We supply chairs to dining rooms, studios and small offices that need extra seats for guests and have little room to store them. We want a folding director's chair with arms, a slung seat and a slung back, good-looking enough to stay out all week.

1. Volume: 3,000 chairs a year.
2. User: one adult of up to 100 kg. The back must take 250 N of leaning, and each arm 500 N as the user pushes up to stand.
3. Seat: its middle 370 to 460 mm above the floor, at least 300 mm deep, with at least 400 mm clear between the arms.
4. Table: the arms must pass under a table with 650 mm of clear height.
5. Open size: no more than 550 mm wide, 550 mm deep and 900 mm high.
6. Folded size: no more than 150 mm thick.
7. Folding: by one person, without tools, with no more than 50 N of hand force. It must stay folded while carried.
8. Safety in use: once opened it is ready to sit on. There must be no lock that a user can forget, and the user's weight must not fold it.
9. Mass: no more than 5 kg, as staff carry one in each hand.
10. Care: indoor use, wiped with a damp cloth. A worn seat or back must be replaceable with ordinary hand tools, without cutting or drilling the frame.
11. Maker: a small metal-furniture works with a sewing bench. It can't pay for large moulds, and one person assembles each chair.

The designer's answer:

**1. Loads**

I size for 1,100 N on the seat, 300 N on the back and 550 N on each arm, about a tenth or more above the brief. The seat load governs the frame, because a sling also pulls its two rails together.

**2. Which way it folds**

Two leg frames cross in an X at front and rear and turn on one front-to-back axis. Each carries a seat rail along one side. Crossing the legs at the sides instead would put a rail across the front. With rails at this height its top would be at 488 mm, under the thighs and 75 mm above the seat's middle.

The outer legs stand 426 mm apart front to rear, and the inner ones nest between them at 382.8 mm. The rails are 430 mm apart and 480 mm up. The pivot is at 256 mm.

**3. Letting the sitter hold it open**

Each frame takes 550 N down at its rail and 550 N up at its foot, both 215 mm from the pivot. That spreads the X with 2 × 550 × 0.215 = 236.5 Nm. The leather's inward pull acts 224 mm above the pivot, so balance comes at 236.5 / 0.224 = 1,056 N. The leather then leaves the rail at atan(550 / 1,056) = 27.5° below level.

A seat 430 mm high in the middle would leave the rails at 22°. It would pull inward with 1,361 N and draw the rails in under the sitter until it hung more steeply. I cut the seat to hang at 29°, which puts its middle at 413 mm. An evenly spread weight then opens the chair without a latch; a weight on the middle alone doesn't yet (section 11).

**4. Arms that fold away**

Arms fixed to the leg frames would meet each other after 32° of each frame's travel. The legs would still be 177 mm thick, over the 150 mm limit. So each arm frame, a back post welded to an arm, hinges on two lugs outboard of the leg tops and hangs down for storage. Each frame can then turn 41.6°.

Raised, the uprights bear on nylon buffers in the leg tops, 42 mm above the hinges. The back's sleeves slide down over the posts and rest on the arms. Leaning back pulls the posts harder onto their stops.

**5. Tubes**

- **Legs:** 18 × 2 mm steel tube, E355. The seat's middle lies 13 mm ahead of the legs' own, so a front leg carries up to 550 × 204.4 / 382.8 = 294 N. At the waist that makes 294 N × 215 mm = 63 Nm, and 63,000 / 363 mm³ = 174 MPa against a yield of 355. The pivot hole lies on the neutral axis.
- **Stretchers:** the same tube, one between the feet of each frame.
- **Rails:** 16 × 3 mm. The seat pulls each with √(550² + 1,056²) = 1,190 N. As a simple beam, the long rail sees 77 Nm, or 227 MPa. A heavy user dropping in doubles that to 454 MPa. Even a solid 16 mm bar would then see 155,000 / 402 mm³ = 386 MPa, over the 355 of E355, so the rails are 25CrMo4 tube, quenched and tempered to a yield of at least 600. Brazing in the nut softens only the rear end, which sees less than half the stress. A 2 mm wall would leave a 12 mm bore, with no metal for the M12 thread at its front.
- **Arms:** 18 × 1.5 mm. 550 N in the middle of a 431 mm span gives 59 Nm, or 200 MPa.

**6. A seat that comes off**

Rails welded at both ends would mean sewing each new seat on the chair. Instead, each rail screws onto an M12 × 1 stud on its front leg. At the rear, a collar fills a 10.5 mm gap between leg and rail. With the screw and collar out, the rail can back off its 9 mm thread and lift out inside the seat. A seat 350 mm deep would cover the whole short rail and leave a strap wrench nothing to grip. At 330 mm it leaves 19 mm of bare tube at the rear.

The rear screw is M6, class 10.9. At 10 Nm it clamps with about 10 / (0.2 × 0.006) = 8.3 kN. Its plain 8 mm shank passes through leg bush, collar and rail nut as a dowel, so the thread carries no shear.

**7. Pivots that stay put**

Every rivet is 6 mm and solid, with two disc springs and one or two nylon saddle washers. I expect about 1 Nm of drag at each. An arm frame's own weight gives 1.1 Nm at most, and its two rivets hold 2 Nm. The centre pivots keep the legs 3.6 mm apart, so the 21 mm glide shoes pass each other with 0.6 mm to spare.

**8. Seat and back**

Leather of 1.5 mm wipes clean and needs no mould. Leather alone would stretch, so a 0.5 mm polyester canvas lining takes the pull of 1,190 / 330 = 3.6 N/mm.

**9. Making it at 3,000 a year**

- **Legs, posts, arms:** draw-bent and drilled in jigs. Legs and posts share a 36 mm bend radius; arms use 50 mm.
- **Stretchers, arms, studs:** notched to fit round the tube they meet, with blunt ears to weld.
- **Frames:** welded in fixtures, polished, then nickel-chrome plated whole. Stretchers and arms need 3 mm vents to drain.
- **Leg tops:** reamed to 14.5 mm after welding, as heat distorts the bore.
- **Lugs:** pierced and blanked from 3 mm strip in one stroke.
- **Studs, nuts, collars, bushes:** turned from bar.
- **Caps, rivets, rail screws:** cold-headed.
- **Leather and lining:** die-cut as flat strips, then folded and sewn.
- **Bought:** glides, buffers, saddle washers, disc springs, hem binding, thread.

**10. Assembly by one person**

1. Braze the nuts into the rails. Weld the leg and arm frames, then drill the rear legs and braze in the bushes. Ream, polish and plate.
2. Press in the caps and snap in the buffers.
3. Nest the leg frames. At each centre pivot, slide in washers and springs and set the rivet at once. Press in the glides.
4. Hang each arm frame on its lugs, one rivet at a time.
5. Slide the rails into the sewn seat, lower it in, and turn each rail onto its stud with a strap wrench.
6. Fit collars and screws. Raise the arms and slide on the back.
7. Fold and open once, and check for rocking.

**11. Check against the brief**

| Need | Verdict |
|---|---|
| 100 kg user | Missed: a heavy user dropping in would bend the legs, as shown below. Seated: to be tested; 174 MPa in the legs and 227 MPa in the long rail at 1,100 N |
| 250 N on back | To be tested; I estimate 245 MPa in the legs with 300 N added to the seat load. That is 1.4 × 245 = 343 in the waist bends, hardly under 355, so the new legs must be sized for this too |
| 500 N on each arm | To be tested; 200 MPa in the tube at 550 N. With the seat empty, the back keeps the legs from spreading, with 550 × 0.45 / 0.449 = 551 N. That puts 551 × 220 / 363 = 334 MPa in the posts, which need stronger tube |
| Seat height | Met empty, 413 mm within 370 to 460; to be measured under load |
| Seat depth; width between arms | Met: 330 mm against 300; 452 mm against 400 |
| Under a 650 mm table | Met: arm tops at 628 mm |
| Open size | Met: 494 wide, 474 deep, 810 mm high, against 550, 550 and 900 |
| Folded thickness | Met: 121 mm against 150, over the hanging arms, back removed |
| Folds without tools, with 50 N | No tools: met. Force: to be tested; drag needs 2 Nm / 0.224 m = 9 N at the rails, with the chair lifted. Lifting 5.7 kg takes 56 N, over 50 in one hand: the chair must be lighter, or the buyer allow two hands |
| Stays folded | To be tested; 2 Nm of drag against an estimated 1.5 |
| Ready once opened, no lock | Missed: the arms must be raised and the back slid on; will the buyer accept that? Without the back, only 2 Nm of drag holds the arms up, so each arm frame needs a catch that springs in by itself. Where it sits, what outward push it must hold and how it lets go for folding have to be worked out |
| No folding under load | Missed: the seat hangs at 29° against 27.5° for an evenly spread weight, but a weight on the middle alone draws the rails in. The seat must hang deeper, within the 43 mm the brief leaves, until a sitter's weight no longer does so. How deep has to be found with sitters: a weight wholly on the middle would need a drop of 215 × tan 27.5° = 112 mm, to 368 mm, and the brief stops at 370. An evenly spread weight then pulls harder on the back and its posts, also to be tested |
| 5 kg | Missed: 5.7 kg before the changes below; will the buyer accept more? |
| Wiped with a damp cloth | Met: chromed steel and the leather's top face |
| Replaceable seat and back | No cutting or drilling: met; the back slides off. Hex key and strap wrench for the seat: to be tested, on the 19 mm of bare tube at the short rail's rear |
| 3,000 a year, no large moulds | Moulds: met, none needed. One person's rate of assembly: to be tested |
| Good-looking enough to stay out | For the buyer to judge on a first chair |

Trade-offs, all still open:

- **Mass:** 1.5 mm leg walls would save about 0.5 kg, still miss 5 kg, and raise the leg stress to 213 MPa. The buyer has still to answer on the excess.
- **Dropping in:** a heavy user landing at twice their weight doubles the leg stress to 348 MPa. The waist bends see about 1.4 times that, so they would yield. The long rail's tube holds, with 454 MPa against its 600; its S355 stud, cut to 10.6 mm at the joint, has still to be worked out. The legs need thicker or stronger tube, sized for this landing; thicker tube adds mass. A 3 mm wall would still see 126,000 / 460 mm³ × 1.4 = 383 MPa in the bends, and a stronger steel must still bend to 36 mm, so the tube has to be worked out.
- **Rear rail joint:** its clamped face starts to ease at about 18 Nm. I estimate 16 to 20 Nm seated and 35 Nm when leaning hard, with the dowel behind it. The clamp or its face must grow to hold that.
- **Loose back:** it comes off for folding and can be mislaid. If the buyer won't have that, it needs a tether.
- **Tipping:** missed, as I estimate only 12° with a sitter. The rear feet must reach further back, within the 550 mm of depth allowed, as far as a tipping test demands. How they then still pass each other in folding has to be worked out.

**12. Before anyone drops into it or leans back**

The model that follows lacks six changes: the arm catches, the deeper seat, legs that take a landing, stronger posts, a rear rail joint that stays clamped, and rear feet that reach further back. All hold up its release, as does the strength of the rail studs in a landing, which has still to be worked out.

design.py (build123d, millimetres) builds the pieces and their assembly, and ends with product, the parts list, where each made piece names the folder of its shop programs. Its other words: bodies: what moves as one, the first standing still; joins: how the copies of a body hold; joints: a tree, each at 0 in the pose drawn; loose: taken away before the rest moves; stops: copies that meet at the end of a range; order: each copy with the way it comes from, and how far; show: about six seconds of the product at work; slings: cloth or cord fast to two bodies; carries: the load of its use; yearly: how many are made in a year; spec: the ratings, loads, sizes and flows of such a product.

FILE: design.py
"""Folding director's chair: two crossed leg frames and two hinged arm frames of chromed tube, with a leather seat and back.

The chair faces +x. The outer leg frame has its rail on the near side (-y), the inner frame on the far side.
"""
from math import atan2, copysign, cos, degrees, hypot, radians, sin, tan

from build123d import *


# Tubes
TUBE_D = 18
TUBE_R = TUBE_D / 2
RAIL_D = 16
RAIL_WALL = 3  # the seat pulls on each rail with 1.2 kN
THICK_WALL = 2  # legs, stretchers and posts
THIN_WALL = 1.5  # arms
BORE_D = TUBE_D - 2 * THICK_WALL  # takes stock glides for 18 x 2 tube
BEND_R = 36
NOTCH_DEPTH, ARM_NOTCH = 4, 5  # these leave blunt ears to weld
VENT_D, VENT_INSET = 3, 30  # drains under the stretchers and arms, for welding and plating

# Pivots
RIVET_D, RIVET_HOLE_D = 6, 6.2
RIVET_HEAD_D, RIVET_HEAD_H, RIVET_RIM = 9.5, 2.5, 0.5
WASHER_BORE, WASHER_D, WASHER_T = 6.4, 14, 1  # nylon saddle washer M6, at its thinnest
# Each pivot has two disc springs DIN 2093 A 12.5, rim to rim. Their 600 N give it a drag of 1 Nm, which keeps frames and arms where they are put.
DISC_D, DISC_BORE, DISC_T, DISC_FREE_H = 12.5, 6.2, 0.7, 1
SPRING_GAP = 1.6  # the riveter's depth stop leaves the pair this room
CENTRE_GAP, ARM_GAP = 2 * WASHER_T + SPRING_GAP, WASHER_T + SPRING_GAP

# Leg frames
OUTER_X = 213
INNER_X = OUTER_X - TUBE_D - CENTRE_GAP
SPREAD = 215  # from the middle to a foot, and to a rail
FOOT_Z, STRETCHER_Z, PIVOT_Z, RAIL_Z, LEG_TOP_Z = 12, 43, 256, 480, 493
WAIST, LEG_SLOPE = 86, 34
KNEE = WAIST / 2 + SPREAD * tan(radians(LEG_SLOPE))
LEG_CORNERS = [(-SPREAD, FOOT_Z - PIVOT_Z), (-SPREAD, -KNEE), (0, -WAIST / 2),
               (0, WAIST / 2), (SPREAD, KNEE), (SPREAD, LEG_TOP_Z - PIVOT_Z)]
CENTRE_GRIP = 2 * TUBE_D + CENTRE_GAP

# Caps
LEG_CAP_D, LEG_CAP_RIM = 20, 1.2
END_CAP_RIM = 0.6  # low, to swing past the leg
DOME = 0.8
STEM_GRIP = 0.08  # the stems are knurled to 0.4 over the bore, and drawn plain as pressed in
STEM_L, STEM_WALL, LEAD_IN = 5, 1.5, 0.5
CAP_SEAT_D, CAP_SEAT_L = 14.5, 5.5  # reamed in each leg's top once the frame is welded and brazed
# Rim diameter, rim height, the tube's bore
LEG_CAP = (LEG_CAP_D, LEG_CAP_RIM, CAP_SEAT_D)
POST_CAP = (TUBE_D, END_CAP_RIM, BORE_D)
ARM_CAP = (TUBE_D, END_CAP_RIM, TUBE_D - 2 * THIN_WALL)

# Arm frames
BUFFER_D, BUFFER_T, BUFFER_Z = 10, 2, 485  # the raised arm frame bears on a nylon buffer in each leg's top
BUFFER_PIN_D, BUFFER_PIN_L, BUFFER_SLIT = 4, 4, 1  # a split pin
BARB, BARB_DEPTH = 0.3, 2.4  # it snaps behind the leg's wall
ARM_Y = SPREAD + TUBE_D + BUFFER_T
HINGE_Z, ARM_Z, RAKE_Z, HEIGHT = 443, 619, 630, 810
HINGE_TAIL = 9  # tube below the rivet, with room for a cap's stem
ARM_BEND_R = 50
RAKE = 7
ARM_RISE, RAKE_RISE = ARM_Z - HINGE_Z, RAKE_Z - HINGE_Z
RAKED_L = (HEIGHT - END_CAP_RIM - DOME - RAKE_Z) / cos(radians(RAKE))
POST_CORNERS = [(0, -HINGE_TAIL), (0, RAKE_RISE),
                (-RAKED_L * sin(radians(RAKE)), RAKE_RISE + RAKED_L * cos(radians(RAKE)))]
LUG_R, LUG_T, LUG_TAPER, LUG_CORNER_R = 9, 3, 10, 2.5
LUG_TOP, LUG_BOTTOM = 21, 43  # from the rivet to the ends of the heel, which lies along the leg's top bend
LUG_APEX, LUG_FLARE = LUG_R / sin(radians(LUG_TAPER)), tan(radians(LUG_TAPER))
LUG_CORNERS = [(LUG_APEX, 0, LUG_R), (-LUG_TOP, (LUG_APEX + LUG_TOP) * LUG_FLARE, LUG_CORNER_R),
               (-LUG_BOTTOM, -(LUG_APEX + LUG_BOTTOM) * LUG_FLARE, LUG_CORNER_R)]
ARM_GRIP = TUBE_D + ARM_GAP + LUG_T

# Rails: each screws onto a stud on its front leg. With the collar at its rear out, it has room to unscrew, and lifts out with the seat.
STUD_L = 30  # from the leg to the joint, which lies under the leather
STUD_THREAD_D, STUD_PITCH, STUD_THREAD_L = 12, 1, 9  # M12 x 1
RELIEF_D, RELIEF_W = 10.6, 1.5
TAP_DEPTH, TAP_DRILL_DEPTH = 11, 14
COLLAR_D, COLLAR_L, COLLAR_NECK_D, COLLAR_NECK_L = 17, 7.5, 14, 3
NUT_D, NUT_L, NUT_FLANGE_T, NUT_PILOT_L = RAIL_D - 2 * RAIL_WALL - 0.2, 18, 1, 8.5  # brazed into the rail
BUSH_D, BUSH_HOLE_D = 11.9, 12  # brazed across the rear leg: it takes the screw's clamp on flat faces
# The screw's plain shank is a dowel through bush, collar and nut: it carries the rail, and the thread only clamps.
SHANK_D, SHANK_L, SHANK_HOLE_D = 8, 34, 8.2
SCREW_D, SCREW_PITCH, SCREW_L, SCREW_THREAD_L = 6, 1, 46, 9  # M6, class 10.9, tightened to 10 Nm
SCREW_BLANK_D, SCREW_CONE_L = SCREW_D - 0.65 * SCREW_PITCH, 2
SCREW_HEAD_D, SCREW_HEAD_H, SCREW_RIM = 11, 3, 1  # wide enough to bear round the shank
SOCKET_AF, SOCKET_DEPTH = 4, 2.5

# Glides
SHOE_D, SHOE_H, SHOE_EDGE_R = 21, 5, 2  # the shoes of the two frames pass each other in folding
SHOE_T = 1
CUSHION_D, NECK_D, NECK_Z, FLANGE_T = 17, 14, 8, 2
GLIDE_STEM_L = 16
FINS, FIN_GRIP, FIN_T, FIN_H, FIN_PITCH = 6, 0.1, 0.8, 1, 2.5  # soft fins, 0.6 over the bore as sold, drawn as pressed in

# Leather
LEATHER_T, LINING_T = 1.5, 0.5  # the lining of polyester canvas keeps the leather from stretching
SLING_T = LEATHER_T + LINING_T
HEM_T, HEM_FACE, HEM_UNDER = 0.4, 4, 10  # each hem is a strip folded round both plies, not the leather's own turned edge
HEM_R = SLING_T / 2 + HEM_T
FOLD_R = 10  # where the two layers part beside a seam
LAP, LAP_GAP = 20, 2 * HEM_T + 0.1  # the flap beyond the seam
SEAT_DEPTH, SEAT_AHEAD = 330, 13  # leaves the short rail 19 of bare tube at its rear, for the strap wrench
# Over a slope of 27.5 the sitter's weight spreads the frames more than the seat draws them in.
SEAT_SLOPE = 29
SEAT_BORE, SEAT_FLARE = RAIL_D + 2 * HEM_T + 0.1, 14  # as drawn taut; slack, the loop opens to about 30 across
BACK_HEIGHT, BACK_SLOPE, BACK_PLAY, BACK_FLARE = 156, 2, 2, 15
BACK_BORE = TUBE_D + 2 * HEM_T + BACK_PLAY
POST_STEP = (OUTER_X - INNER_X) / 2 * cos(radians(RAKE))  # the far post stands ahead of the near one
BACK_HALF = hypot(ARM_Y, POST_STEP) - BACK_PLAY / 2  # the sleeves pull on the outer sides of the posts
BACK_SKEW = degrees(atan2(POST_STEP, ARM_Y))
BACK_DROP = 2.1  # below the posts' bends, where it rests on the arm
THREAD_W, THREAD_H, STITCH_INSET = 0.8, 0.4, 3

# Travel
OVER_OPEN = 4  # with the back off, until the seat is pulled flat
FOLD = 83.2  # until the long rail lies on the tops of the inner legs
ARM_SWING = 225  # until the arm frame lies on its legs
BACK_LIFT = 350


def bent_tube(plane, corners, radius, wall):
    """A tube that starts upright, with a rivet hole along x through the origin."""
    with BuildPart() as tube:
        with BuildLine(plane) as centre:
            FilletPolyline(*corners, radius=radius)
        with BuildSketch(Plane(plane.from_local_coords(corners[0]))):
            Circle(TUBE_R)
            Circle(TUBE_R - wall, mode=Mode.SUBTRACT)
        sweep(path=centre.wire())
        with Locations(Plane.YZ):
            Hole(RIVET_HOLE_D / 2)
    return tube.part


def make_front_leg():
    """Origin on the centre pivot; the foot lies to -y, the top to +y."""
    with BuildPart() as leg:
        add(bent_tube(Plane.YZ, LEG_CORNERS, BEND_R, THICK_WALL))
        with BuildSketch(Plane.XZ.offset(-SPREAD)), Locations((0, BUFFER_Z - PIVOT_Z)):
            Circle(BUFFER_PIN_D / 2)
        extrude(amount=-TUBE_D, mode=Mode.SUBTRACT)
        with Locations((0, *LEG_CORNERS[-1])):
            Hole(CAP_SEAT_D / 2, CAP_SEAT_L)
    return leg.part


def make_rear_leg():
    with BuildPart() as leg:
        add(make_front_leg())
        with Locations(Plane.YZ), Locations((SPREAD, RAIL_Z - PIVOT_Z)):
            Hole(BUSH_HOLE_D / 2)
    return leg.part


def stretcher_ends(leg_x):
    return -leg_x + TUBE_R - NOTCH_DEPTH, leg_x - TUBE_R + NOTCH_DEPTH


def make_stretcher(leg_x):
    """Along x, notched for upright legs at -leg_x and leg_x."""
    start, end = stretcher_ends(leg_x)
    with BuildPart() as stretcher:
        with BuildSketch(Plane.YZ.offset(start)):
            Circle(TUBE_R)
            Circle(TUBE_R - THICK_WALL, mode=Mode.SUBTRACT)
        extrude(amount=end - start)
        with GridLocations(2 * leg_x, 0, 2, 1):
            Hole(TUBE_R)
        with GridLocations(2 * (leg_x - VENT_INSET), 0, 2, 1):
            Cylinder(VENT_D / 2, TUBE_D, align=(Align.CENTER, Align.CENTER, Align.MAX), mode=Mode.SUBTRACT)
    return stretcher.part


def rail_ends(leg_x):
    return -leg_x + TUBE_R + COLLAR_L + COLLAR_NECK_L + NUT_FLANGE_T, leg_x - TUBE_R - STUD_L


def make_rail(leg_x):
    """Along x: plain at the rear for the nut, tapped at the front for the stud."""
    start, end = rail_ends(leg_x)
    with BuildPart() as rail:
        with BuildSketch(Plane.YZ.offset(start)):
            Circle(RAIL_D / 2)
            Circle(RAIL_D / 2 - RAIL_WALL, mode=Mode.SUBTRACT)
        extrude(amount=end - start)
        with Locations(Plane.YZ.offset(end)):
            CounterBoreHole((STUD_THREAD_D - STUD_PITCH) / 2, STUD_THREAD_D / 2, TAP_DEPTH, TAP_DRILL_DEPTH)
    return rail.part


def make_back_post():
    """Origin on the hinge."""
    return bent_tube(Plane.XZ, POST_CORNERS, BEND_R, THICK_WALL)


def arm_span(leg_x):
    """From the front upright to the post: washers set each off its lug."""
    return 2 * (leg_x + ARM_GAP)


def arm_corners(leg_x):
    return [(0, -HINGE_TAIL), (0, ARM_RISE), (TUBE_R - ARM_NOTCH - arm_span(leg_x), ARM_RISE)]


def make_arm(leg_x):
    """Origin on the front hinge; the rear end is notched for the post."""
    with BuildPart() as arm:
        add(bent_tube(Plane.XZ, arm_corners(leg_x), ARM_BEND_R, THIN_WALL))
        with Locations((-arm_span(leg_x), 0, ARM_RISE)):
            Hole(TUBE_R)
        with Locations((VENT_INSET - arm_span(leg_x), 0, ARM_RISE)):
            Cylinder(VENT_D / 2, TUBE_D, align=(Align.CENTER, Align.CENTER, Align.MAX), mode=Mode.SUBTRACT)
    return arm.part


def make_hinge_lug():
    """Origin on the rivet. Two seams hold it on the leg: a 3 mm fillet along the whole heel, and a bead in the groove behind the plate."""
    with BuildPart() as lug:
        with BuildSketch() as outline:
            Polygon(*[corner[:2] for corner in LUG_CORNERS], align=None)
            for x, y, radius in LUG_CORNERS:
                fillet(outline.vertices().sort_by_distance((x, y))[0], radius)
            Circle(RIVET_HOLE_D / 2, mode=Mode.SUBTRACT)
        extrude(amount=LUG_T / 2, both=True)
    return lug.part


def make_rail_stud():
    """Along x, with its shoulder at the origin and its thread to +x; the other end is notched for the front leg."""
    body, thread_r = -STUD_L - NOTCH_DEPTH, STUD_THREAD_D / 2
    with BuildPart() as stud:
        with BuildSketch():
            Polygon((body, 0), (STUD_THREAD_L, 0), (STUD_THREAD_L, thread_r - LEAD_IN), (STUD_THREAD_L - LEAD_IN, thread_r), (RELIEF_W, thread_r),
                    (RELIEF_W, RELIEF_D / 2), (0, RELIEF_D / 2), (0, RAIL_D / 2), (body, RAIL_D / 2), align=None)
        revolve(axis=Axis.X)
        with Locations((-STUD_L - TUBE_R, 0)):
            Hole(TUBE_R)
    return stud.part


def make_rail_nut():
    """Its flange, on z = 0, lies between the collar and the rail's end."""
    with BuildPart() as nut:
        for diameter, height in ((COLLAR_NECK_D, NUT_FLANGE_T), (NUT_D, NUT_L)):
            with BuildSketch():
                Circle(diameter / 2)
            extrude(amount=height)
        chamfer(nut.edges().sort_by(Axis.Z)[-1], LEAD_IN)
        with Locations(Plane.XY.reverse()):
            CounterBoreHole(SCREW_D / 2, SHANK_HOLE_D / 2, NUT_PILOT_L)  # tapped M6
    return nut.part


def make_leg_bush():
    with BuildPart() as bush:
        with BuildSketch():
            Circle(BUSH_D / 2)
            Circle(SHANK_HOLE_D / 2, mode=Mode.SUBTRACT)
        extrude(amount=TUBE_D)
    return bush.part


def make_rail_collar():
    """Its face on z = 0 bears on the leg's bush, its neck on the rail's nut."""
    with BuildPart() as collar:
        for diameter, height in ((COLLAR_D, COLLAR_L), (COLLAR_NECK_D, COLLAR_L + COLLAR_NECK_L)):
            with BuildSketch():
                Circle(diameter / 2)
            extrude(amount=height)
        chamfer(collar.edges().filter_by(GeomType.CIRCLE).group_by(SortBy.RADIUS)[-1].sort_by(Axis.Z)[-1], LEAD_IN)
        Hole(SHANK_HOLE_D / 2)
    return collar.part


def make_rail_screw():
    """The head bears on z = 0. The thread is rolled on the reduced tip."""
    shank_r, blank_r, thread_z = SHANK_D / 2, SCREW_BLANK_D / 2, SCREW_THREAD_L - SCREW_L
    with BuildPart() as screw:
        with BuildSketch(Plane.XZ):
            with BuildLine():
                dome = TangentArc((0, SCREW_HEAD_H), (SCREW_HEAD_D / 2, SCREW_RIM), tangent=(1, 0))
                Polyline(dome @ 1, (SCREW_HEAD_D / 2, 0), (shank_r, 0), (shank_r, -SHANK_L), (blank_r, -SHANK_L - SCREW_CONE_L),
                         (blank_r, thread_z), (SCREW_D / 2, thread_z), (SCREW_D / 2, -SCREW_L), (0, -SCREW_L), dome @ 0)
            make_face()
        revolve(axis=Axis.Z)
        with BuildSketch(Plane.XY.offset(SCREW_HEAD_H)):
            RegularPolygon(SOCKET_AF / 2, 6, major_radius=False)
        extrude(amount=-SOCKET_DEPTH, mode=Mode.SUBTRACT)
    return screw.part


def make_rivet(grip):
    """Solid, as set: the made head on z = 0, and a like one formed on the orbital riveter at -grip."""
    with BuildPart() as rivet:
        with BuildSketch(Plane.XZ):
            with BuildLine():
                crown = TangentArc((0, RIVET_HEAD_H), (RIVET_HEAD_D / 2, RIVET_RIM), tangent=(1, 0))
                Polyline(crown @ 1, (RIVET_HEAD_D / 2, 0), (RIVET_D / 2, 0), (RIVET_D / 2, -grip / 2), (0, -grip / 2), crown @ 0)
            make_face()
        revolve(axis=Axis.Z)
        mirror(about=Plane.XY.offset(-grip / 2))
    return rivet.part


def make_cap(rim_d, rim_h, bore):
    """A low dome on z = 0, with its hollow stem below."""
    stem_r, hollow_r = (bore + STEM_GRIP) / 2, bore / 2 - STEM_WALL
    with BuildPart() as cap:
        with BuildSketch(Plane.XZ):
            with BuildLine():
                dome = TangentArc((0, rim_h + DOME), (rim_d / 2, rim_h), tangent=(1, 0))
                Polyline(dome @ 1, (rim_d / 2, 0), (stem_r, 0), (stem_r, 2 * LEAD_IN - STEM_L), (stem_r - LEAD_IN, -STEM_L),
                         (hollow_r, -STEM_L), (hollow_r, -LEAD_IN), (0, -LEAD_IN), dome @ 0)
            make_face()
        revolve(axis=Axis.Z)
    return cap.part


def sling_route(half_span, slope, bore, flare):
    """Half of a sling's mid-line, from its middle round the sleeve to the end of the flap.

    Gives the middle's height above the sleeves' centres, and rows of (turn, radius, straight after it).
    """
    s, f = radians(slope), radians(flare)
    sleeve_r, layer = (bore + SLING_T) / 2, (SLING_T + LAP_GAP) / 2
    flank = (sleeve_r * cos(f) - layer - FOLD_R * (1 - cos(f))) / sin(f)
    reach = (sleeve_r + FOLD_R) * sin(f) + flank * cos(f) + LAP
    sag_r = (half_span - reach * cos(s)) / sin(s) - layer
    middle = layer * cos(s) - reach * sin(s) - sag_r * (1 - cos(s))
    return middle, [(slope, sag_r, LAP), (flare, FOLD_R, flank), (-180 - 2 * flare, sleeve_r, flank), (flare, FOLD_R, LAP)]


SEAT_ROUTE = sling_route(SPREAD, SEAT_SLOPE, SEAT_BORE, SEAT_FLARE)
BACK_ROUTE = sling_route(BACK_HALF, BACK_SLOPE, BACK_BORE, BACK_FLARE)
LEATHER, LINING = (LEATHER_T, LINING_T / 2), (LINING_T, -LEATHER_T / 2)  # each ply's thickness, and its lift off the mid-line


def sling_line(route, lift=0):
    """The arcs and straights of a route, lifted toward the leather's grain side."""
    middle, rows = route
    at, way, edges = Vector(0, middle + lift), Vector(1, 0), []
    with BuildLine(mode=Mode.PRIVATE):
        for turn, radius, straight in rows:
            arc = JernArc(at, way, radius - copysign(1, turn) * lift, turn)
            run = PolarLine(arc @ 1, straight, direction=arc % 1)
            at, way, edges = run @ 1, run % 1, edges + [arc, run]
    return edges


def make_ply(route, width, thickness, lift):
    """Leather or lining: one strip, with a sleeve folded at each end. The sleeves lie along z, the grain faces +y."""
    with BuildPart() as ply:
        with BuildSketch():
            trace(sling_line(route, lift), thickness)
            mirror(about=Plane.YZ)
        extrude(amount=width / 2 - HEM_R, both=True)
    return ply.part


def make_hem(route, width):
    """Round the sling's edge at +z, from flap to flap."""
    r, edge = HEM_R - HEM_T / 2, width / 2
    with BuildPart() as hem:
        with BuildSketch(Plane.YZ.shift_origin((0, route[0], edge))):
            with BuildLine():
                turn = CenterArc((0, -HEM_R), r, 0, 180)
                Line(turn @ 0, (r, -HEM_FACE))
                Line(turn @ 1, (-r, -HEM_UNDER))
            trace(line_width=HEM_T)
        sweep(path=Wire(sling_line(route)))
        mirror(about=Plane.YZ)
    return hem.part


def make_stitching(route, width):
    """The thread, through all plies and proud of the grain: a row along each hem and a seam across each lap."""
    row_z, layer = width / 2 - STITCH_INSET, (SLING_T + LAP_GAP) / 2
    with BuildPart() as stitching:
        with BuildSketch(Plane.XY.offset(row_z), Plane.XY.offset(-row_z)):
            trace(sling_line(route, THREAD_H / 2), 2 * HEM_R + THREAD_H)
        extrude(amount=THREAD_W / 2, both=True)
        with BuildSketch():
            trace(sling_line(route, -layer)[1].trim(1 - THREAD_W / LAP, 1), 2 * layer + SLING_T + 2 * THREAD_H)
        extrude(amount=row_z, both=True)
        mirror(about=Plane.YZ)
    return stitching.part


def make_glide_stem():
    """The black part of a bought glide."""
    with BuildPart() as stem:
        with BuildSketch(Plane.XZ):
            Polygon((0, SHOE_T), (CUSHION_D / 2, SHOE_T), (CUSHION_D / 2, SHOE_H), (NECK_D / 2, NECK_Z),
                    (TUBE_R, FOOT_Z - FLANGE_T), (TUBE_R, FOOT_Z), (0, FOOT_Z), align=None)
        revolve(axis=Axis.Z)
        with BuildSketch(Plane.XY.offset(FOOT_Z)):
            Circle(BORE_D / 2 - FIN_H)
        extrude(amount=GLIDE_STEM_L)
        with Locations([(0, 0, FOOT_Z + GLIDE_STEM_L - i * FIN_PITCH) for i in range(FINS)]):
            Cylinder((BORE_D + FIN_GRIP) / 2, FIN_T, align=(Align.CENTER, Align.CENTER, Align.MAX))
    return stem.part


def make_glide_shoe():
    with BuildPart() as shoe:
        with BuildSketch():
            Circle(SHOE_D / 2)
        extrude(amount=SHOE_H)
        fillet(shoe.edges().filter_by(GeomType.CIRCLE), SHOE_EDGE_R)
        add(make_glide_stem(), mode=Mode.SUBTRACT)
    return shoe.part


def saddle(diameter, thickness):
    """A disc hollowed for a tube that runs along y under the origin."""
    with BuildPart() as disc:
        with BuildSketch(Plane.XY.offset(thickness)):
            Circle(diameter / 2)
        extrude(amount=-TUBE_R)
        with Locations(Plane.XZ), Locations((0, -TUBE_R)):
            Hole(TUBE_R)
    return disc.part


def make_washer():
    with BuildPart() as washer:
        add(saddle(WASHER_D, WASHER_T))
        Hole(WASHER_BORE / 2)
    return washer.part

def make_buffer():
    r = BUFFER_PIN_D / 2
    with BuildPart() as buffer:
        with BuildSketch(Plane.XZ):
            Polygon((0, 0), (r, 0), (r, -BARB_DEPTH), (r + BARB, -BARB_DEPTH), (r - LEAD_IN, -BUFFER_PIN_L), (0, -BUFFER_PIN_L), align=None)
        revolve(axis=Axis.Z)
        Box(BUFFER_D, BUFFER_SLIT, 2 * BUFFER_PIN_L, mode=Mode.SUBTRACT)
        add(saddle(BUFFER_D, BUFFER_T))
    return buffer.part


def make_disc_spring():
    """At its free height, with its rim on z = 0: its inner edge is drawn 0.2 into what it presses."""
    with BuildPart() as spring:
        with BuildSketch(Plane.XZ):
            Polygon((DISC_D / 2, 0), (DISC_D / 2, DISC_T), (DISC_BORE / 2, DISC_FREE_H), (DISC_BORE / 2, DISC_FREE_H - DISC_T), align=None)
        revolve(axis=Axis.Z)
    return spring.part


# Copies are counted outer frame before inner, front before rear.
FRAMES = [(OUTER_X, -1), (INNER_X, 1)]  # x of the front leg, side of the rail
LEGS = [(end * x, end, side) for x, side in FRAMES for end in (1, -1)]


def along_x(x, y, z, end):
    """A place whose z points to the front (end 1) or the rear (-1), with its y upright."""
    return Location(Plane((x, y, z), x_dir=(0, end, 0), z_dir=(end, 0, 0)))


def on_post(x, y, distance):
    """A place along the raked part of a back post."""
    return Location((x, y, RAKE_Z), (0, -RAKE, 0)) * Pos(0, 0, distance)


def under_hinge(x, side):
    """The lower end of an arm frame's upright, facing down."""
    return Location((x, side * ARM_Y, HINGE_Z - HINGE_TAIL), (180, 0, 0))

if __name__ == "__main__":
    front_leg, rear_leg, post, lug = make_front_leg(), make_rear_leg(), make_back_post(), make_hinge_lug()
    stud, nut, collar, leg_bush, screw = make_rail_stud(), make_rail_nut(), make_rail_collar(), make_leg_bush(), make_rail_screw()
    centre_rivet, arm_rivet = make_rivet(CENTRE_GRIP), make_rivet(ARM_GRIP)
    washer, spring, buffer = make_washer(), make_disc_spring(), make_buffer()
    leg_cap, post_cap, arm_cap = make_cap(*LEG_CAP), make_cap(*POST_CAP), make_cap(*ARM_CAP)
    glide_stem, glide_shoe = make_glide_stem(), make_glide_shoe()
    seat_hem, back_hem = make_hem(SEAT_ROUTE, SEAT_DEPTH), make_hem(BACK_ROUTE, BACK_HEIGHT)
    seat_place = along_x(SEAT_AHEAD, 0, RAIL_Z, 1)
    back_place = on_post(-(OUTER_X + INNER_X) / 2 - ARM_GAP, 0, BACK_HEIGHT / 2 - BACK_DROP) * Rot(0, 0, -90 - BACK_SKEW)
    assembly = Compound(children=[
        *[Location((x, 0, PIVOT_Z), (0, 0, 90 - 90 * side)) * front_leg for x, side in FRAMES],  # Front leg
        *[Location((-x, 0, PIVOT_Z), (0, 0, 90 - 90 * side)) * rear_leg for x, side in FRAMES],  # Rear leg
        Location((0, SPREAD, STRETCHER_Z)) * make_stretcher(OUTER_X),  # Long stretcher-1
        Location((0, -SPREAD, STRETCHER_Z)) * make_stretcher(INNER_X),  # Short stretcher-1
        Location((0, -SPREAD, RAIL_Z)) * make_rail(OUTER_X),  # Long rail-1
        Location((0, SPREAD, RAIL_Z)) * make_rail(INNER_X),  # Short rail-1
        *[along_x(x - end * (TUBE_R + LUG_T / 2), side * ARM_Y, HINGE_Z, side) * lug for x, end, side in LEGS],  # Hinge lug
        *[Location((rail_ends(x)[1], side * SPREAD, RAIL_Z), (0, 0, 180)) * stud for x, side in FRAMES],  # Rail stud
        *[along_x(rail_ends(x)[0] - NUT_FLANGE_T, side * SPREAD, RAIL_Z, 1) * nut for x, side in FRAMES],  # Rail nut
        *[along_x(TUBE_R - x, side * SPREAD, RAIL_Z, 1) * collar for x, side in FRAMES],  # Rail collar
        *[along_x(TUBE_R - x, side * SPREAD, RAIL_Z, -1) * leg_bush for x, side in FRAMES],  # Leg bush
        *[along_x(-x - TUBE_R, side * SPREAD, RAIL_Z, -1) * screw for x, side in FRAMES],  # Rail screw, thread lock
        *[along_x(end * (OUTER_X + TUBE_R), 0, PIVOT_Z, end) * centre_rivet for end in (1, -1)],  # Centre rivet
        *[along_x(x + end * side * TUBE_R, 0, PIVOT_Z, end * side) * washer for x, end, side in LEGS],  # Centre washer
        *[along_x(end * (OUTER_X + INNER_X) / 2, 0, PIVOT_Z, end * way) * spring for end in (1, -1) for way in (1, -1)],  # Centre disc spring
        *[Location((-arm_span(x) / 2, side * ARM_Y, HINGE_Z)) * post for x, side in FRAMES],  # Back post
        Location((arm_span(OUTER_X) / 2, -ARM_Y, HINGE_Z)) * make_arm(OUTER_X),  # Long arm-1
        Location((arm_span(INNER_X) / 2, ARM_Y, HINGE_Z)) * make_arm(INNER_X),  # Short arm-1
        *[along_x(x + end * (ARM_GAP + TUBE_R), side * ARM_Y, HINGE_Z, end) * arm_rivet for x, end, side in LEGS],  # Arm rivet
        *[along_x(x + end * (ARM_GAP - TUBE_R), side * ARM_Y, HINGE_Z, -end) * washer for x, end, side in LEGS],  # Arm washer
        *[along_x(x + end * (SPRING_GAP / 2 - TUBE_R), side * ARM_Y, HINGE_Z, end * way) * spring for x, end, side in LEGS for way in (1, -1)],  # Arm disc spring
        *[Location((x, side * (SPREAD + TUBE_R), BUFFER_Z), (-90 * side, 0, 0)) * buffer for x, end, side in LEGS],  # Arm buffer
        *[Location((x, side * SPREAD, LEG_TOP_Z)) * leg_cap for x, end, side in LEGS],  # Leg cap
        *[place * post_cap for x, side in FRAMES for place in (on_post(-arm_span(x) / 2, side * ARM_Y, RAKED_L), under_hinge(-arm_span(x) / 2, side))],  # Post cap
        *[under_hinge(arm_span(x) / 2, side) * arm_cap for x, side in FRAMES],  # Arm cap
        *[Location((x, -side * SPREAD, 0)) * glide_stem for x, end, side in LEGS],  # Glide stem
        *[Location((x, -side * SPREAD, 0)) * glide_shoe for x, end, side in LEGS],  # Glide shoe
        seat_place * make_ply(SEAT_ROUTE, SEAT_DEPTH, *LEATHER),  # Seat-1
        seat_place * make_ply(SEAT_ROUTE, SEAT_DEPTH, *LINING),  # Seat lining-1
        *[seat_place * Rot(0, turn, 0) * seat_hem for turn in (0, 180)],  # Seat hem
        seat_place * make_stitching(SEAT_ROUTE, SEAT_DEPTH),  # Seat stitching-1
        back_place * make_ply(BACK_ROUTE, BACK_HEIGHT, *LEATHER),  # Back-1
        back_place * make_ply(BACK_ROUTE, BACK_HEIGHT, *LINING),  # Back lining-1
        *[back_place * Rot(0, turn, 0) * back_hem for turn in (0, 180)],  # Back hem
        back_place * make_stitching(BACK_ROUTE, BACK_HEIGHT),  # Back stitching-1
    ])


FRONT, REAR, FAR, NEAR, UP, DOWN = [1, 0, 0], [-1, 0, 0], [0, 1, 0], [0, -1, 0], [0, 0, 1], [0, 0, -1]
ALONG_POST = [-sin(radians(RAKE)), 0, cos(radians(RAKE))]
STEEL, WIRE = "structural steel S355", "cold-heading steel C10C"  # all tubes but the rails are precision tube E355
RAIL_STEEL = "alloy steel 25CrMo4"  # quenched and tempered to a yield of at least 600 MPa
SCREW = "Rail screw, thread lock"  # with a locking patch on its thread
GLIDE = f"steel-shod nylon tube glide {SHOE_D} for a {BORE_D} bore"
THREAD = {"bought": "bonded sewing thread Tex 135, lockstitched", "material": "polyester thread", "finish": "#a8976f plastic",
          "flexible": True, "grams": 1}
HIDE, CANVAS = "#e2e2d6 leather", "#e2e2d6 fabric"
HEM = {"bought": f"leather binding strip 15 x {HEM_T}", "material": "leather", "finish": HIDE}
WASHER = {"bought": f"nylon saddle washer {WASHER_BORE} x {WASHER_D} for {TUBE_D} tube", "material": "PA6", "finish": "black plastic"}
SPRING = {"bought": f"disc spring DIN 2093 A {DISC_D} x {DISC_BORE} x {DISC_T}", "material": "spring steel", "finish": "blackened steel",
          "flexible": True}


def copies(name, *numbers):
    return [f"{name}-{n}" for n in numbers]


def made(name, material, finish, **more):
    return {name: {"folder": name.lower().replace(" ", "_"), "material": material, "finish": finish, **more}}


def put(names, way, travel):
    return {"put": names, "from": way, "travel": travel}


def thread(male, diameter, pitch, axis, start, length):
    return [{"male": male, "d": diameter, "pitch": pitch, "from": [start * v for v in axis], "to": [(start + length) * v for v in axis]}]


def rail_thread(leg_x):
    return thread(False, STUD_THREAD_D, STUD_PITCH, FRONT, rail_ends(leg_x)[1], -TAP_DEPTH)


def pair(name, n):
    """The front and the rear copy on frame n, or the two disc springs on rivet n."""
    return copies(name, 2 * n - 1, 2 * n)


def weldment(n, length):
    """Of leg frame n: stretcher, front and rear leg, stud, bush, front and rear lug."""
    return [f"{length} stretcher-1", f"Front leg-{n}", f"Rear leg-{n}", f"Rail stud-{n}", f"Leg bush-{n}", *pair("Hinge lug", n)]


def leg_frame(n, length):
    single = ("Rail nut", "Rail collar", SCREW)
    paired = ("Leg cap", "Arm buffer", "Glide stem", "Glide shoe", "Centre washer", "Arm rivet")
    return [*weldment(n, length), f"{length} rail-1", *[f"{name}-{n}" for name in single], *[c for name in paired for c in pair(name, n)],
            *pair("Arm disc spring", 2 * n - 1), *pair("Arm disc spring", 2 * n)]


def arm_frame(n, length):
    """Of arm frame n: post, arm, the post's upper and lower cap, the arm's cap."""
    return [f"Back post-{n}", f"{length} arm-1", *pair("Post cap", n), f"Arm cap-{n}"]


def frame_joins(n, length):
    """TIG welds, dressed before plating; nut and bush are silver-brazed by torch; the shoes come crimped on the glides."""
    stretcher, front, rear, stud, leg_bush, front_lug, rear_lug = weldment(n, length)
    post, arm, upper_cap, lower_cap, arm_cap = arm_frame(n, length)
    joins = [[stretcher, front, "weld"], [stretcher, rear, "weld"], [stud, front, "weld"], [arm, post, "weld"],
             [leg_bush, rear, "solder"], [f"Rail nut-{n}", f"{length} rail-1", "solder"],
             [upper_cap, post, "press"], [lower_cap, post, "press"], [arm_cap, arm, "press"]]
    for k, leg, lug in ((2 * n - 1, front, front_lug), (2 * n, rear, rear_lug)):
        joins += [[lug, leg, "weld"], [f"Arm rivet-{k}", lug, "stake"], [f"Glide shoe-{k}", f"Glide stem-{k}", "crimp"],
                  [f"Leg cap-{k}", leg, "press"], [f"Glide stem-{k}", leg, "press"], [f"Arm buffer-{k}", leg, "snap"]]
    return joins


def frame_groups(n, length):
    """Each frame and rail is plated after its last weld or braze, before any cap goes in."""
    stretcher, front, rear, stud, leg_bush, front_lug, rear_lug = weldment(n, length)
    post, arm, upper_cap, lower_cap, arm_cap = arm_frame(n, length)
    outward = (NEAR, FAR)[n - 1]
    return [{"group": f"{length} rail with nut", "steps": [{"put": [f"{length} rail-1"]}, put([f"Rail nut-{n}"], REAR, 20)]},
            {"group": f"{length} leg frame", "steps": [
                {"put": [stretcher]}, put([front], FRONT, 30), put([rear], REAR, 30),
                put([stud, front_lug], REAR, 20), put([rear_lug], FRONT, 20), put([leg_bush], FRONT, 25),
                put(pair("Leg cap", n), UP, 15), put(pair("Arm buffer", n), outward, 10)]},
            {"group": f"{length} arm frame", "steps": [
                {"put": [post]}, put([arm], FRONT, 30), put([upper_cap], ALONG_POST, 15), put([lower_cap, arm_cap], DOWN, 15)]}]


def centre_washer(k):
    """With the frames nested, washer k comes down between the legs: into the fork, round its own leg's bend and along the waist."""
    _, end, side = LEGS[k - 1]
    off = end * side
    return {"put": [f"Centre washer-{k}"], "path": [[0, 0, 16], [2.5 * off, 0, 18], [0, 10 * side, 14], [5 * off, 0, 30]]}


def centre_pivot(k, way):
    """Washers and springs go in between the nested frames, and the rivet shuts them in at once."""
    return [centre_washer(k), centre_washer(k + 2), *[put([spring], FAR, 30) for spring in pair("Centre disc spring", k)],
            put([f"Centre rivet-{k}"], way, 50)]


def arm_pivot(k, way):
    """Washer and springs are pushed up between the lug and the placed arm frame, and the rivet shuts them in at once."""
    return [*[put([piece], DOWN, 25) for piece in (f"Arm washer-{k}", *pair("Arm disc spring", k))], put([f"Arm rivet-{k}"], way, 35)]


def plies(name):
    """Of the seat or back: leather, lining and two hems."""
    return [f"{name}-1", f"{name} lining-1", *copies(f"{name} hem", 1, 2)]


def sewn(name, across, *more):
    """The plies are laid up and hemmed flat; then the sleeves are folded and sewn."""
    leather, lining, hem, other_hem = plies(name)
    return {"group": f"sewn {name}", "steps": [
        {"put": [leather]}, put([lining], across, SEAT_DEPTH), put([hem], across, 15), put([other_hem], [-v for v in across], 15),
        {"put": [f"{name} stitching-1"], "in_place": "threaded"}, *more]}


def hinge(name, on, at, axis, travel, holds_by, **more):
    return {"name": name, "type": "hinge", "on": on, "moves": name, "at": at, "axis": axis, "range": travel, "holds_by": holds_by, **more}


OPEN = {"outer frame": 0, "inner frame": 0, "near arm": 180, "far arm": 180}
FOLDED = {"outer frame": FOLD / 2, "inner frame": FOLD / 2, "near arm": 180 + FOLD / 2, "far arm": 180 + FOLD / 2}

product = {
    "name": "Folding director's chair",
    "yearly": 3000,
    "pieces": {
        **made("Front leg", STEEL, "chrome"), **made("Rear leg", STEEL, "chrome"),
        **made("Long stretcher", STEEL, "chrome"), **made("Short stretcher", STEEL, "chrome"),
        **made("Long rail", RAIL_STEEL, "chrome", threads=rail_thread(OUTER_X)),
        **made("Short rail", RAIL_STEEL, "chrome", threads=rail_thread(INNER_X)),
        **made("Long arm", STEEL, "chrome"), **made("Short arm", STEEL, "chrome"),
        **made("Back post", STEEL, "chrome"), **made("Hinge lug", STEEL, "chrome"),
        **made("Rail stud", STEEL, "chrome", threads=thread(True, STUD_THREAD_D, STUD_PITCH, FRONT, STUD_THREAD_L, RELIEF_W - STUD_THREAD_L)),
        **made("Rail nut", STEEL, "chrome", threads=thread(False, SCREW_D, SCREW_PITCH, UP, NUT_PILOT_L, NUT_L - NUT_PILOT_L)),
        **made("Rail collar", STEEL, "chrome"), **made("Leg bush", STEEL, "chrome"),
        **made("Leg cap", WIRE, "chrome"), **made("Post cap", WIRE, "chrome"), **made("Arm cap", WIRE, "chrome"),
        **made("Centre rivet", WIRE, "nickel", set=True), **made("Arm rivet", WIRE, "nickel", set=True),
        **made("Seat", "leather", HIDE), **made("Back", "leather", HIDE),
        **made("Seat lining", "fabric", CANVAS), **made("Back lining", "fabric", CANVAS),
        "Seat hem": HEM, "Back hem": HEM, "Seat stitching": THREAD, "Back stitching": THREAD,
        **made(SCREW, "bolt steel 23MnB4", "nickel", folder="rail_screw", threads=thread(True, SCREW_D, SCREW_PITCH, UP, -SCREW_L, SCREW_THREAD_L)),
        "Centre washer": WASHER, "Arm washer": WASHER, "Centre disc spring": SPRING, "Arm disc spring": SPRING,
        "Arm buffer": {"bought": f"push-in nylon saddle buffer {BUFFER_D} for {TUBE_D} tube", "material": "PA6", "finish": "grey plastic"},
        "Glide stem": {"bought": GLIDE, "material": "PA6", "finish": "black plastic", "grams": 3},
        "Glide shoe": {"bought": GLIDE, "material": "steel", "finish": "nickel", "grams": 4},
    },
    "bodies": {
        "pivot": copies("Centre rivet", 1, 2) + copies("Centre disc spring", 1, 2, 3, 4),
        "outer frame": leg_frame(1, "Long"),
        "inner frame": leg_frame(2, "Short"),
        "near arm": arm_frame(1, "Long") + pair("Arm washer", 1),
        "far arm": arm_frame(2, "Short") + pair("Arm washer", 2),
        "back": plies("Back") + ["Back stitching-1"],
    },
    "joins": frame_joins(1, "Long") + frame_joins(2, "Short")
    + [[f"{name} stitching-1", ply, "sew"] for name in ("Seat", "Back") for ply in plies(name)],
    "joints": [
        {"name": "back", "type": "slide", "on": "pivot", "moves": "back", "at": [-arm_span(OUTER_X) / 2, -ARM_Y, RAKE_Z], "axis": ALONG_POST,
         "range": [0, BACK_LIFT], "loose": True},
        hinge("outer frame", "pivot", [0, 0, PIVOT_Z], REAR, [-OVER_OPEN, FOLD], ["Centre disc spring-1", "Centre washer-1"],
              after={"near arm": 180}, lifted=True),
        hinge("inner frame", "pivot", [0, 0, PIVOT_Z], FRONT, [-OVER_OPEN, FOLD], ["Centre disc spring-2", "Centre washer-3"],
              after={"near arm": 180}, lifted=True),
        # Raised, the arms are also held on their buffers by the back's pull.
        hinge("near arm", "outer frame", [0, -ARM_Y, HINGE_Z], FRONT, [0, ARM_SWING], ["Arm disc spring-1", "Arm washer-1"]),
        # With the chair open, the far post meets the outer rear leg just past hanging plumb.
        hinge("far arm", "inner frame", [0, ARM_Y, HINGE_Z], REAR, [0, ARM_SWING], ["Arm disc spring-5", "Arm washer-3"],
              after={"near arm": 180, "outer frame": FOLD / 2, "inner frame": FOLD / 2}),
    ],
    "stops": [
        {"joint": "near arm", "at": 0, "between": ["Back post-1", "Arm buffer-2"]},
        {"joint": "far arm", "at": 0, "between": ["Back post-2", "Arm buffer-4"]},
        {"joint": "near arm", "at": ARM_SWING, "between": ["Long arm-1", "Front leg-1"]},
        {"joint": "far arm", "at": ARM_SWING, "between": ["Short arm-1", "Front leg-2"]},
        {"joint": "outer frame", "at": FOLD, "between": ["Rail stud-1", "Leg cap-3"]},
        {"joint": "inner frame", "at": FOLD, "between": ["Rail stud-1", "Leg cap-3"]},
    ],
    "slings": [[ply, "outer frame", "inner frame"] for ply in plies("Seat") + ["Seat stitching-1"]],
    "order": [
        *frame_groups(1, "Long"), *frame_groups(2, "Short"),
        sewn("Seat", FRONT, put(["@Long rail with nut"], REAR, 400), put(["@Short rail with nut"], REAR, 400)), sewn("Back", ALONG_POST),
        {"put": ["@Long leg frame"]},
        put(["@Short leg frame"], [0, 1, 1], 800),
        *centre_pivot(1, FRONT), *centre_pivot(2, REAR),
        *[put([f"Glide stem-{k}", f"Glide shoe-{k}"], DOWN, 30) for k in (1, 2, 3, 4)],
        put(["@Long arm frame"], NEAR, 40), *arm_pivot(1, FRONT), *arm_pivot(2, REAR),
        put(["@Short arm frame"], FAR, 40), *arm_pivot(3, FRONT), *arm_pivot(4, REAR),
        # The seat comes down with both rails in its sleeves; each rail is turned in its sleeve onto its stud, and nipped with a strap wrench.
        {"put": ["@sewn Seat"], "path": [[-STUD_THREAD_L - 0.3, 0, 0], [0, 0, 420]]},
        put(["Rail collar-1"], FAR, 30), put(["Rail collar-2"], NEAR, 30),
        put(copies(SCREW, 1, 2), REAR, 60),
        put(["@sewn Back"], ALONG_POST, 200),
    ],
    "show": [
        {"move": {"back": BACK_LIFT}, "seconds": 0.8},
        {"move": OPEN, "seconds": 1.1},
        {"move": FOLDED, "seconds": 1.4},
        {"move": OPEN, "seconds": 1.2},
        {"move": {"near arm": 0, "far arm": 0}, "seconds": 1.1},
        {"move": {"back": 0}, "seconds": 0.8},
    ],
    "carries": [{"on": ["Seat-1"], "newtons": 1100}],
    "spec": {"size": [None, 490, HEIGHT], "grams": 5700,
             "loads": [{"on": "Back-1", "newtons": 300, "way": REAR},
                       *[{"on": arm, "newtons": 550, "way": DOWN} for arm in ("Long arm-1", "Short arm-1")]]},
}
